**Background**

We are developing a direct-driven permanent magnet alternator for small wind and water turbines. It feeds a rectifier that charges batteries or supplies an inverter. Frame and rotor are already fixed. We need the wound stator, delivered from the winding shop ready for leads, lacing and varnish on the alternator line.

We are a medium-sized electrical machine works with press, machining, welding, winding, impregnation and test shops. Castings, mouldings, wire, insulation, timber sections, magnets and fasteners are bought in.

**Goals**

- 3 kW continuous at 500 rpm, 220 V between lines, in air up to 40 °C.
- Efficiency at least 90% at full load.
- Cogging torque at most 1 Nm, so that the turbine starts in light wind.
- Phase voltages within 2% of each other.
- Any local winder can rewind it with hand tools.
- 2,000 a year, at a works cost of about 300 euros.

**Constraints**

- Frame: finned aluminium, shrunk on, plain bore 327 mm, with a seating shoulder 3 mm wide that is cut away at the tie bolts. It is earthed.
- Nine M6 tie bolts, 40° apart on a 320 mm circle, run inside the frame bore from end shield to end shield.
- Rotor: 237 mm over its magnets, 20 poles, 0.61 T peak in an air gap of 1.5 mm. Magnets are cut to suit the stator's length.
- The rotor enters from the end. Nothing may reach into the bore, and the winding's ends must stay at least 2 mm behind it.
- Overall length at most 180 mm; mass at most 30 kg.
- Creepage from winding to earthed metal at least 4 mm, as required up to 250 V to earth.
- All free wire ends at one end of the stator, each at least 60 mm long.

The designer's answer:

**What the turbine and rotor ask**

Twenty poles at 500 rpm give 20 × 500 / 120 = 83.3 Hz. In star, 220 V is 127 V a phase, and 3,000 / (√3 × 220) = 7.9 A. With about 235 W of losses, the shaft torque is 3,235 / 52.4 = 62 Nm. The rotor and its gap fix the bore at 240 mm, and the frame fixes the outside at 327 mm.

**Starting in light wind**

1. **63 slots, not 60.** Sixty slots suit 20 poles and three phases neatly, but every magnet edge then meets a slot at once: 60 strong cogging cycles a turn. Skew would cure that, but one slot pitch is 12.6 mm over the stack, and the closing strips would have to twist to follow it. With 63 slots the cycles rise to 1,260, the least common multiple of 63 and 20, and each is weak. The slots stay straight.

2. **Three slots stay bare, 120° apart.** I want each phase in every third slot, so that it can be one regular chain of coils. With all 63 slots wound this way, a phase would spread over 180 electrical degrees and its winding factor would fall to 0.64. A bare slot after every twenty resets the pattern and gives 0.96. A third of a turn is 1,200 electrical degrees, or 120° after whole cycles, so it carries each phase onto the next. The three voltages are therefore equal.

**Voltage from a short stack**

3. **90 mm of stack, 300 turns a phase.** The flux per pole is 2/π × 0.61 T × 37.7 mm × 90 mm = 1.32 mWb. The open-circuit voltage is 4.44 × 83.3 × 300 × 0.96 × 0.00132 = 140 V. I estimate 127 V under load. An 80 mm stack would give only 125 V unloaded. The length limit would allow about 108 mm, with fewer turns, but that adds nearly 4 kg of steel and uses up most of the mass limit and some of the cost.

4. **Teeth 6 mm wide, slots 25 mm deep.** A tooth gathers the flux of an 11.97 mm pitch: 0.61 × 11.97 / 6 = 1.22 T, safely below the 1.6 T where it would start to saturate. Parallel teeth leave pear-shaped slots. The yoke is 18.5 mm deep, more than the flux needs, because the frame sets the outside.

5. **Two strands of 1.2 mm in hand, 15 turns a coil.** Together they have 2.26 mm² and carry 3.5 A/mm². A single 1.7 mm wire has the same area but is twice as stiff as the pair. A slot holds two coil sides, so 60 wires with 67.9 mm² of copper lie in 139 mm² of lined space. That is 49%, close to the 50% I take as the limit for feeding by hand.

**Sixty coils past one another**

6. **Three rows of end turns.** Each coil runs from the bore-side half of one slot to the bottom half of the next slot of its phase. It spans three pitches, or four across a bare slot, so each row has 17 plain and 3 wide coils. Phase V lies outermost, W in the middle and U next to the bore. The ends stand about 36 mm high and over 3 mm behind the bore.

7. **Uncut phases.** Twenty coils are wound as one chain, and every second one is turned over when laid, so the voltages add. There are no joints inside a phase, only six pairs of tails, all at the lower end. The former is set for span and row. Hand feeding saves an inserting machine and is what a local winder can repeat.

**Keeping wire off steel and out of the gap**

8. **Liner of 0.25 mm polyester film.** It stands out 9 mm at each end and folds shut over the wire with a 4 mm lap. From the flap's edge to the nearest steel lip is another 0.6 mm, which makes 4.6 mm of creepage in the slot.

9. **Bamboo wedge in a dovetail.** The wedge is 4.5 mm wide behind a 3 mm mouth, so it cannot reach the rotor. Lips on the tooth tips reach 0.27 mm behind each edge, so it stays put if the wire settles. Its face is 0.5 mm behind the bore. Glass-epoxy would stand more heat, but bamboo is cheaper, is easily driven out, and its 105 °C limit exceeds the 85 °C I estimate for the winding.

**An outside shared by frame, bolts and welds**

10. **Stamped sheets of M400-50A, 0.5 mm, welded along the outside.** About 360,000 sheets a year pay for a die. All share one outline, and a notch off-centre between two bolt grooves shows any sheet that is turned or flipped. The 0.8 mm tooth-tip edges are 1.6 sheets thick, which stamps cleanly. Six TIG seams lie where the flux is least. Their beads stay 1 mm below the seat, and the weld drops at their ends stand 1 mm above the top face only, leaving the lower face flat for the shoulder.

11. **Nine half-round grooves, 13.5 mm wide.** An M6 bolt on the 320 mm circle has 0.25 mm to the groove's floor and 0.5 mm to the frame. At least 12.9 mm of yoke remains between groove and slot. The bolts carry no torque: 62 Nm is 380 N at the seat, which a shrink pressure of about 0.03 MPa holds at a friction of 0.15. It must last when warm: if frame and core went from 20 to 85 °C, the aluminium would outgrow the steel by (23 − 12) × 10⁻⁶ × 65 × 327 = 0.23 mm.

**Bought in**

- Coated steel strip, enamelled wire with grade 2 enamel, polyester film, insulating sleeves, and bamboo strip with bevelled edges.

**From loose sheets to tested winding**

1. Stack the sheets with notches in line, press, and weld.
2. Push 60 liners down to a stop plate.
3. Feed in phase V, clockwise, and push its ends back over the yoke. Then feed W, then U. The first coil of each phase keeps its front side out until the last is in.
4. Shape both ends over a plug, tamp the wire and fold the liners.
5. Tap in the wedges from the upper end, where there are no tails.
6. Lead out the tails; test resistance, surge and insulation.

**Check against the brief**

- 3 kW, 220 V, continuous at 40 °C: 140 V unloaded by calculation; loaded voltage and temperature to be tested.
- Efficiency 90%: to be tested. About 106 m of wire a phase gives 0.0175 × 106 / 2.26 = 0.82 Ω, so 3 × 7.9² × 0.82 = 154 W cold. With heat and iron loss I estimate 235 W, or 93%.
- Cogging 1 Nm: to be tested.
- Phase voltages within 2%: met; unloaded, they are equal by symmetry. Under load, 2% is 2.5 V, over a third of the 7.9 × 0.82 = 6.5 V that a phase drops in its wire, and the rows differ in length by far less.
- Rewinding by hand: not shown yet. Once heat has loosened the varnish, the wedges drive out, but 49% fill is too near my assumed limit to trust without a trial with hand tools. If the wire won't go in, the slots must be cut deeper into the yoke.
- Frame, shoulder, rotor: met for shoulder and rotor, with a flat lower face and a 240 mm bore. The frame's grip is open: core and frame are both 327 mm nominal, so the core's oversize and tolerance must be worked out to hold when warm.
- Tie bolts: clear in their nominal places, with only 0.25 mm to the groove's floor. The tolerances of holes, bolts and sheets have still to be added up against that; the yoke has room for deeper grooves.
- Bore clear, ends 2 mm behind it: met by end turns and liners, 3 mm or more behind. The wedges, which are not winding, clear the bore by 0.5 mm. The loose tails still lie across the bore's lower end and must be tied back before the rotor enters.
- Length 180 mm: met, about 162 mm.
- Mass 30 kg: met, about 25 kg.
- Creepage 4 mm: met along the insulation, 4.6 mm in the slot and 9 mm over the liner's end. The outer end turns pass the earthed tie bolts with only a few millimetres of air, so that gap is to be checked after lacing, or the bolts sleeved.
- Tails at one end, 60 mm: met; the shortest is 76 mm.
- Ready for leads, lacing and varnish: missed, as the phases still need insulation from one another in the end turns and tails.
- 300 euros, 2,000 a year: not costed. Both hang on the winding hours, which must be timed and costed before release. One die outline, hand feeding, bamboo and the short stack serve it.

Weak spots, the first two still open:

- Slot fill leaves almost no room for careless feeding.
- The wedge is about 0.025 mm tight a side, and bamboo moves more than that with damp, so the strip's width must be settled by trying it dry and damp before release.
- Bamboo holds the whole winding to 105 °C.

One I don't accept: only enamel, later varnished, separates the phases in the end turns, and the magnets would feed a short there for as long as the turbine turns, until the winding burns. Before release, polyester film must go between the three rows at both ends, and sleeves over the tails where they cross another phase. The model has neither. The film's outline has still to be worked out: every coil crosses from the bore side of one slot to the bottom of another, and the film must pass between the rows right down to the liners. A trial winding must then show that the thicker ends still keep their distance from bore and tie bolts.

design.py (build123d, millimetres) builds the pieces and their assembly, and ends with product, the parts list, where each made piece names the folder of its shop programs. Its other words: bodies: what moves as one, the first standing still; joins: how the copies of a body hold; flexible: thin and springy; order: each copy with the way it comes from, and how far; set: formed after fitting; part_of: the larger machine; in_place: wound, tied or threaded where it sits; yearly: how many are made in a year; spec: the ratings, loads, sizes and flows of such a product; harnesses: wires and cables with their ends, holds and runs, cut to length.

FILE: design.py
"""Wound stator of a 20-pole, three-phase permanent magnet alternator: 3 kW, 220 V in star at 500 rpm.

It stands as it leaves the winder's bench, and is not run so. When the alternator is built, the tails are joined to leads and
star point, both ends are laced, and the stator is dipped in polyester varnish and baked, which bonds wire, liners and wedges.
"""
from math import comb, cos, pi, radians, sin, tan

from build123d import *


# Core
CORE_D, BORE_D, STACK = 327, 240, 90
SHEET = 0.5  # the sheets and their weld beads are drawn as one solid
SLOTS, BARE_EVERY = 63, 21  # three bare slots weaken the cogging
SLOT_DEPTH, TOOTH, MOUTH = 25, 6, 3
TIP, SHOULDER = 0.8, 1.6  # a tooth tip's edge, and the slope of 45 degrees behind it
# The frame is shrunk on and takes the torque; the end shields' M6 tie bolts pass between its bore and the grooves
BOLT_GROOVES, BOLT_GROOVE_D, BOLT_GROOVE_AT = 9, 13.5, 1.5
SEAMS, SEAM_W, SEAM_DEPTH, BEAD_H, SEAM_AT = 6, 5.5, 2.5, 1.5, -26  # TIG seams
SEAM_END_D, SEAM_END_H, SEAM_END_SUNK = 5, 1, 0.8
NOTCH_W, NOTCH_DEPTH, NOTCH_AT = 11, 3, -51.5

# Slot insulation
FILM, FOLD_R, FLAP_LAP, FLAP_GAP = 0.25, 0.75, 4, 0.02  # the liner's edges lap behind the wedge
LINER_OUT, FLARE, LEAN, COLLAR_R = 9, 2, 1, 3.5  # its ends spread sideways, lean back from the wedge and grow round
WEDGE_W, WEDGE_T, WEDGE_OUT, WEDGE_SUNK = 4.5, 2.5, 5, 0.5
WEDGE_BACK, WEDGE_TIGHT = 3.5, 0.04  # its back is narrower, and is driven into a dovetail between the tooth tips
NOSE = 30  # the wedge's lower end is cut at this angle, to lead it over the flaps and into the dovetail

# Winding
WATTS, VOLTS, AMPS, RPM, POLES = 3000, 220, 7.9, 500, 20  # with a rotor that gives 0.61 T in the gap
WIRE = 1.2  # under grade 2 polyester enamel, IEC 60317-3
TURNS, STRANDS = 15, 2  # of each coil; they fill 0.49 of a lined slot, as much as can be fed in by hand
SPAN, END_H = 3, 36
PHASES = {"outer": ("V1", "V2"), "middle": ("W2", "W1"), "inner": ("U1", "U2")}  # each row is laid clockwise from tail to tail
LAYER_R, SIDE_OUT = 134.5, 5  # where a slot's two coil sides meet, and how far they run on straight
SKIN_WIRES, WIRE_RISE, SECTIONS = 20, 0.4, 29  # the loose wires of a bundle lie evenly side by side

# An end turn leaves the front half of a slot and enters the back half of the next slot of its phase.
# Points of its Bezier curve: radius, degrees from the nearer slot, height over the core, bundle's width, depth and roll.
# At both ends the turns stand over 3 mm behind the bore, so that wedges and rotor pass.
FRONT_R, BACK_R = 129, 139.5
LEAVES, ENTERS = (FRONT_R, 0, SIDE_OUT, 9.5, 8, 0), (BACK_R, 0, SIDE_OUT, 9, 9, 0)
INNER_TURN = ((FRONT_R, 0, 20, 5, 13, 70), (120, 3.5, 14, 3, 12, -45), (133, 8, 45, 12, 18, -40),
              (134, -1.5, 25, 16, 15, 0), (113, 1.5, 29, 1, 13, 10), (BACK_R, 0, 22, 6, 17, -30))
MIDDLE_TURN = ((FRONT_R, 0, 19, 10, 8, -65), (151, 5, 25, 18, 1, -90), (126, -3, 37, 14, 10, -90),
               (147, 3.5, 32, 14, 17, 10), (133, -4, 30, 6, 13, 95), (BACK_R, 0, 21, 2, 16, -100))
OUTER_TURN = ((FRONT_R, 0, 24, 1, 18, 15), (174, 3, 17, 9, 9, 50), (131, 1, 27, 13, 19, 50),
              (146, -3.5, 41, 7, 18, 55), (159, -4.5, 11, 9, 13, 35), (BACK_R, 0, 20, 3, 13, -30))

# Where a link leaves one lower end turn and meets the next: along and across their common slot, and under the core
LINKS = {"outer": ((148, 14, 31), (149, -10, 31)), "middle": ((135, 10, 34), (134, -10, 34)), "inner": ((130, 3, 34), (129, -16, 33))}
LINK_SLACK = 0.3

# Start and finish of each phase: slot and radius where it leaves; each strand's length, a point on its way and its tip
TAILS = {
    "U1": (52, 124.5, [(76, (-41, 96, 13), (-4, 117, 12)), (122, (-45, 92, 11), (42, 109, 9))]),
    "W2": (51, 126, [(92, (-45, 103, 6), (3, 115, 6)), (94, (-45, 100, 3), (2, 110, 3))]),
    "V1": (50, 127, [(80, (-58, 91, 7), (-17, 98, 6)), (124, (-54, 89, 4), (24, 104, 2))]),
    "U2": (49, 124.5, [(128, (-60, 79, 13), (24, 99, 6)), (115, (-55, 76, 11), (10, 90, 3))]),
    "W1": (48, 126, [(96, (-64, 79, 6), (-18, 93, 4)), (94, (-64, 71, 5), (-17, 73, 4))]),
    "V2": (47, 127, [(94, (-70, 67, 10), (-21, 71, 9)), (97, (-70, 64, 7), (-20, 66, 5))]),
}

PITCH = 360 / SLOTS
HALF = radians(PITCH / 2)
BARE_AT = 90 - 5 * PITCH
MID_Z = END_H + STACK / 2
TIP_R = BORE_D / 2 + TIP
WEDGE_R = BORE_D / 2 + WEDGE_SUNK
FLAP_R = WEDGE_R + WEDGE_T
WIRE_R = FLAP_R + 2 * FILM + FLAP_GAP
BOTTOM_R = BORE_D / 2 + SLOT_DEPTH
LINER_L, WEDGE_L = STACK + 2 * LINER_OUT, STACK + 2 * WEDGE_OUT
HZ = round(POLES * RPM / 120, 1)
WOUND = [k for k in range(SLOTS) if k % BARE_EVERY]

# A phase is one uncut length of wire: twenty coils in series, of which every second is turned over as it is laid.
# CHAINS: each coil's copy, front slot, span and sense (1: the wire runs up the front slot). A wide coil bridges a bare slot.
CHAINS, COILS = {row: [] for row in PHASES}, {}
for row, (first_tail, _) in PHASES.items():
    first = WOUND.index(TAILS[first_tail][0])
    slots = (WOUND[first:] + WOUND[:first + 1])[::SPAN]
    for n, (front, back) in enumerate(zip(slots, slots[1:])):
        span = (back - front) % SLOTS
        name = f"{'wide ' if span > SPAN else ''}{row} coil".capitalize()
        COILS.setdefault(name, []).append(front)
        CHAINS[row].append((f"{name}-{len(COILS[name])}", front, span, (-1) ** n))


def at_slot(k):
    """Slots count clockwise from a bare one."""
    return Location((0, 0, MID_Z), (0, 0, BARE_AT - k * PITCH))


def flank(x, inset=0):
    """Half the slot's width at x, between parallel-sided teeth."""
    return x * tan(HALF) - (TOOTH / 2 + inset) / cos(HALF)


def slot_bottom(inset=0, flare=0):
    """Three points of the slot's round bottom."""
    y = flank(BOTTOM_R - inset, inset - flare) * (1 - sin(HALF))
    x = BOTTOM_R - inset - y * (1 + sin(HALF)) / cos(HALF)
    return (x, -y), (BOTTOM_R - inset, 0), (x, y)


def slot_outline(wedged):
    """A pear-shaped slot. Where it takes a wedge, two lips reach half way over the wedge's back bevels."""
    edge, back = (Vector(WEDGE_R + x, y) - Vector(1, 1) * WEDGE_TIGHT / 2 for x, y in wedge_side()[1:])
    neck = [edge, (edge + back) / 2, (FLAP_R, flank(FLAP_R))] if wedged else [(TIP_R + SHOULDER, flank(TIP_R + SHOULDER))]
    with BuildSketch(mode=Mode.PRIVATE) as slot:
        with BuildLine():
            Polyline((BORE_D / 2 - TIP, 0), (BORE_D / 2 - TIP, MOUTH / 2), (TIP_R, MOUTH / 2), *neck, slot_bottom()[2])
            mirror(about=Plane.XZ)
            ThreePointArc(*slot_bottom())
        make_face()
    return slot.sketch


def make_core():
    """Welded stack of laminations; its outside is the seat for the alternator's frame."""
    slots = [slot_outline(k in WOUND).rotate(Axis.Z, BARE_AT - k * PITCH) for k in range(SLOTS)]
    with BuildSketch() as seam:
        with BuildLine():
            bead = SagittaArc((-SEAM_DEPTH, SEAM_W / 2), (-SEAM_DEPTH, -SEAM_W / 2), BEAD_H)
            Polyline(bead @ 1, (SEAM_DEPTH, -SEAM_W / 2), (SEAM_DEPTH, SEAM_W / 2), bead @ 0)
        make_face()
    with BuildPart() as core:
        with BuildSketch():
            Circle(CORE_D / 2)
            Circle(BORE_D / 2, mode=Mode.SUBTRACT)
            with PolarLocations(CORE_D / 2, BOLT_GROOVES, BOLT_GROOVE_AT):
                Circle(BOLT_GROOVE_D / 2, mode=Mode.SUBTRACT)
            with PolarLocations(CORE_D / 2, SEAMS, SEAM_AT):
                add(seam.sketch, mode=Mode.SUBTRACT)
            with PolarLocations(CORE_D / 2, 1, NOTCH_AT):
                Rectangle(2 * NOTCH_DEPTH, NOTCH_W, mode=Mode.SUBTRACT)
            add(slots, mode=Mode.SUBTRACT)
        extrude(amount=STACK / 2, both=True)
        # Each seam ends in a drop of weld on the top sheet, clear of the seat
        with Locations((0, 0, STACK / 2 + SEAM_END_H - SEAM_END_D / 2)):
            with PolarLocations((CORE_D - SEAM_END_D) / 2 - SEAM_END_SUNK, SEAMS, SEAM_AT):
                Sphere(SEAM_END_D / 2)
    return core.part


def liner_line(spread=0, lap=FLAP_LAP):
    """The middle of the film, from the outer flap round the slot to the inner one; spread is 0 in the core and 1 at the ends."""
    inset, bottom = FILM / 2 - spread * FLARE, slot_bottom(FILM / 2, spread * FLARE)
    outer, inner = FLAP_R + FILM / 2 + spread * LEAN, WIRE_R - FILM / 2 + spread * LEAN
    fold = FOLD_R + FILM / 2 + spread * (COLLAR_R - FOLD_R)
    with BuildLine(mode=Mode.PRIVATE) as line:
        FilletPolyline((outer, lap / 2), (outer, -flank(outer, inset)), bottom[0], radius=fold)
        ThreePointArc(*bottom)
        FilletPolyline(bottom[2], (inner, flank(inner, inset)), (inner, -lap / 2), radius=fold)
    return line.wire()


def make_slot_liner():
    """Folded shut round the wire. The film has one girth all along: at the spread ends its flaps still lap, but by less."""
    girth = liner_line().length
    with BuildPart() as liner:
        for z, spread in ((-LINER_L / 2, 1), (-STACK / 2, 0), (STACK / 2, 0), (LINER_L / 2, 1)):
            with BuildSketch(Plane.XY.offset(z)):
                trace(liner_line(spread, FLAP_LAP + girth - liner_line(spread).length).edges(), FILM)
        loft(ruled=True)
    return liner.part


def wedge_side():
    """Corners of one side of the strip: at its face, at its widest and at its back."""
    face = MOUTH / 2 - TIP + WEDGE_SUNK
    return [(0, face), (WEDGE_W / 2 - face, WEDGE_W / 2), (WEDGE_T, WEDGE_BACK / 2)]


def wedge_section():
    return [(x, -y) for x, y in wedge_side()] + wedge_side()[::-1]


def make_wedge():
    """The tooth tips grip its bevelled edges, so it stays in place if the wire behind it settles."""
    with BuildPart() as wedge:
        with BuildSketch():
            Polygon(*wedge_section(), align=None)
        extrude(amount=WEDGE_L / 2, both=True)
        split(bisect_by=Plane.XY.offset(-WEDGE_L / 2).rotated((0, NOSE - 90, 0)))
    return wedge.part


def coil_side(half):
    """The wire in the front or back half of a lined slot."""
    end, out = STACK / 2 + SIDE_OUT, SIDE_OUT / LINER_OUT
    with BuildPart() as side:
        for z, spread in ((-end, out), (-STACK / 2, 0), (STACK / 2, 0), (end, out)):
            x, bottom = WIRE_R + spread * LEAN, slot_bottom(FILM, spread * FLARE)
            y = flank(x, FILM - spread * FLARE)
            with BuildSketch(Plane.XY.offset(z)):
                with BuildLine():
                    FilletPolyline(bottom[2], (x, y), (x, -y), bottom[0], radius=FOLD_R + spread * (COLLAR_R - FOLD_R))
                    ThreePointArc(*bottom)
                make_face()
        loft(ruled=True)
        split(bisect_by=Plane.YZ.offset(LAYER_R), keep=half)
    return side.solid()


def bezier(points, t):
    """The bundle at t of its way: its centre, width, depth and roll."""
    n = len(points) - 1
    weights = [comb(n, k) * t ** k * (1 - t) ** (n - k) for k in range(n + 1)]
    r, angle, z, *bundle = (sum(w * v for w, v in zip(weights, column)) for column in zip(*points))
    return Vector(r, 0, STACK / 2 + z).rotate(Axis.Z, -angle), *bundle


def turn_points(shape, span):
    """The Bezier points of an end turn over so many slot pitches."""
    points = [list(point) for point in (LEAVES, *shape, ENTERS)]
    for point in points[len(points) // 2:]:
        point[1] += span * PITCH
    return points


def end_turn(shape, span):
    """A bundle of round wires that arches from slot to slot."""
    points, across = turn_points(shape, span), Vector(1, 0, 0)
    with BuildPart() as arch:
        for t in (k / (SECTIONS - 1) for k in range(SECTIONS)):
            centre, width, depth, roll = bezier(points, t)
            way = (bezier(points, t + 1e-6)[0] - bezier(points, t - 1e-6)[0]).normalized()
            across = way.cross(across).cross(way)
            rim = Edge.make_ellipse(width / 2 - WIRE_RISE, depth / 2 - WIRE_RISE).rotate(Axis.Z, roll)
            gaps = [rim @ ((k / SKIN_WIRES - roll / 360) % 1) for k in range(SKIN_WIRES)]
            with BuildSketch(Plane(centre, across, way)):
                with BuildLine():
                    for a, b in zip(gaps, gaps[1:] + gaps[:1]):
                        SagittaArc(a, b, -WIRE_RISE)
                make_face()
        loft()
    return arch.solid()


def coil(shape, span):
    front, back = coil_side(Keep.BOTTOM), coil_side(Keep.TOP).rotate(Axis.Z, -span * PITCH)
    upper = end_turn(shape, span)
    with BuildPart() as loop:
        add(front.fuse(upper, back, upper.mirror(Plane.XY), glue=True))
    return loop.part


def make_inner_coil():
    return coil(INNER_TURN, SPAN)


def make_middle_coil():
    return coil(MIDDLE_TURN, SPAN)


def make_outer_coil():
    return coil(OUTER_TURN, SPAN)


def make_wide_inner_coil():
    return coil(INNER_TURN, SPAN + 1)


def make_wide_middle_coil():
    return coil(MIDDLE_TURN, SPAN + 1)


def make_wide_outer_coil():
    return coil(OUTER_TURN, SPAN + 1)


if __name__ == "__main__":
    core, liner, wedge = make_core(), make_slot_liner(), make_wedge()
    inner, middle, outer = make_inner_coil(), make_middle_coil(), make_outer_coil()
    wide_inner, wide_middle, wide_outer = make_wide_inner_coil(), make_wide_middle_coil(), make_wide_outer_coil()
    assembly = Compound(children=[
        Location((0, 0, MID_Z)) * core,  # Core-1
        *[at_slot(k) * liner for k in WOUND],  # Slot liner
        *[at_slot(k) * outer for k in COILS["Outer coil"]],  # Outer coil
        *[at_slot(k) * wide_outer for k in COILS["Wide outer coil"]],  # Wide outer coil
        *[at_slot(k) * middle for k in COILS["Middle coil"]],  # Middle coil
        *[at_slot(k) * wide_middle for k in COILS["Wide middle coil"]],  # Wide middle coil
        *[at_slot(k) * inner for k in COILS["Inner coil"]],  # Inner coil
        *[at_slot(k) * wide_inner for k in COILS["Wide inner coil"]],  # Wide inner coil
        *[at_slot(k) * Location((WEDGE_R, 0, 0)) * wedge for k in WOUND],  # Wedge
    ])

LINERS = [f"Slot liner-{n + 1}" for n in range(len(WOUND))]
WEDGES = [f"Wedge-{n + 1}" for n in range(len(WOUND))]
COIL_AT = {k: f"{name}-{n + 1}" for name, slots in COILS.items() for n, k in enumerate(slots)}
STRAND = f"{pi * WIRE ** 2 / 4:.2f} mm2 enamelled brown"


def link(row, n):
    """The uncut wire from coil n of a row to the next. It lies in their lower end turns, and is free only between the two.
    It goes from back side to back side into a coil that is turned over, and from front side to front side out of it."""
    (before, *_), (copy, slot, _, sense) = CHAINS[row][n - 1:n + 1]
    a, b = (Plane(at_slot(slot)).from_local_coords((x, y, -STACK / 2 - z)) for x, y, z in LINKS[row])
    net, side = f"{PHASES[row][0][0]}_{n}", "front" if sense > 0 else "back"
    start, end = f"{side}_{n}", f"{side}_{n + 1}"
    ends = {start: {"on": before, "by": "lead", "at": a, "out": b - a}, end: {"on": copy, "by": "lead", "at": b, "out": a - b}}
    wires = [[net, f"{start}.{k + 1}", f"{end}.{k + 1}", STRAND, AMPS / STRANDS] for k in range(STRANDS)]
    runs = [[start, round((b - a).length + LINK_SLACK, 1), end]]
    return {"name": f"Link {net}", "after": copy, "ends": ends, "runs": runs, "wires": wires}


def tail(name, slot, radius, strands):
    """The winding wire runs on from the end coil of a phase and lies loose, until the alternator's leads are joined to it."""
    place, ends, runs, wires = Plane(at_slot(slot)), {}, [], []
    for strand, side, (length, way, tip) in zip("ab", (-1, 1), strands):
        root = place.from_local_coords((radius, side * WIRE, -LINER_L / 2 - 2 * WIRE))
        start, end = f"coil_{strand}", f"tip_{strand}"
        ends[start] = {"on": COIL_AT[slot], "by": "lead", "at": root, "out": (Vector(way) - root).normalized() - place.x_dir / 2}
        ends[end] = {"by": "open", "at": tip, "out": Vector(way) - Vector(tip)}
        runs.append([start, length, list(way), end])
        wires.append([name, f"{start}.1", f"{end}.1", STRAND, AMPS / STRANDS])
    return {"name": f"Tail {name}", "after": COIL_AT[slot], "ends": ends, "runs": runs, "wires": wires}


product = {
    "name": "Permanent magnet alternator stator",
    "yearly": 2000,
    "part_of": "permanent magnet alternator",
    "pieces": {
        "Core": {"folder": "core", "material": "electrical steel M400-50A", "finish": "#77757b steel"},
        # The liner's film is faced with polyester fleece on both sides
        "Slot liner": {"folder": "slot_liner", "material": "polyester film", "finish": "#b4ecf4 plastic", "flexible": True, "set": True},
        **{name: {"folder": name.lower().replace(" ", "_"), "material": "copper winding", "finish": "#c05a3a copper"} for name in COILS},
        "Wedge": {"folder": "wedge", "material": "bamboo", "finish": "#e2bc7c bamboo"},
    },
    "bodies": {"stator": ["Core-1"]},
    # The wedges are tapped in dry through a guide tube; damp only tightens them
    "joins": [[wedge, "Core-1", "press"] for wedge in WEDGES],
    "order": [
        {"put": ["Core-1"]},
        {"put": LINERS, "from": [0, 0, 1], "travel": LINER_L},
        # Each phase is laid clockwise from one tail round to the other; its first coil's front side stays out until the last is in.
        # Its chain of coils is wound on a former and fed wire by wire through the slot mouths
        *({"put": [copy], "in_place": "wound"} for chain in CHAINS.values() for copy, *_ in chain),
        # Both ends are shaped back over a plug, the wire is tamped and the flaps are folded; wedges enter at the end without tails
        {"put": WEDGES, "from": [0, 0, 1], "travel": WEDGE_L + END_H},
    ],
    "harnesses": [*(link(row, n) for row, chain in CHAINS.items() for n in range(1, len(chain))),
                  *(tail(name, *rest) for name, rest in TAILS.items())],
    # Earth, cover and cooling fins belong to the alternator's frame, breaker and dump load to its controller
    "spec": {"size": [CORE_D, CORE_D, STACK + 2 * END_H], "volts": VOLTS, "amps": AMPS, "hz": HZ, "watts": WATTS, "ka": 0.028,
             "watts_lost": 235, "cooling": "air, through the frame", "ip": 0, "grams": 25000,
             "thermal_class": "A, 105 C", "rise_k": 60,  # as the bamboo allows
             "mates": [["Core-1", f"frame seat {CORE_D}"], ["Core-1", f"rotor bore {BORE_D}"]]},
}
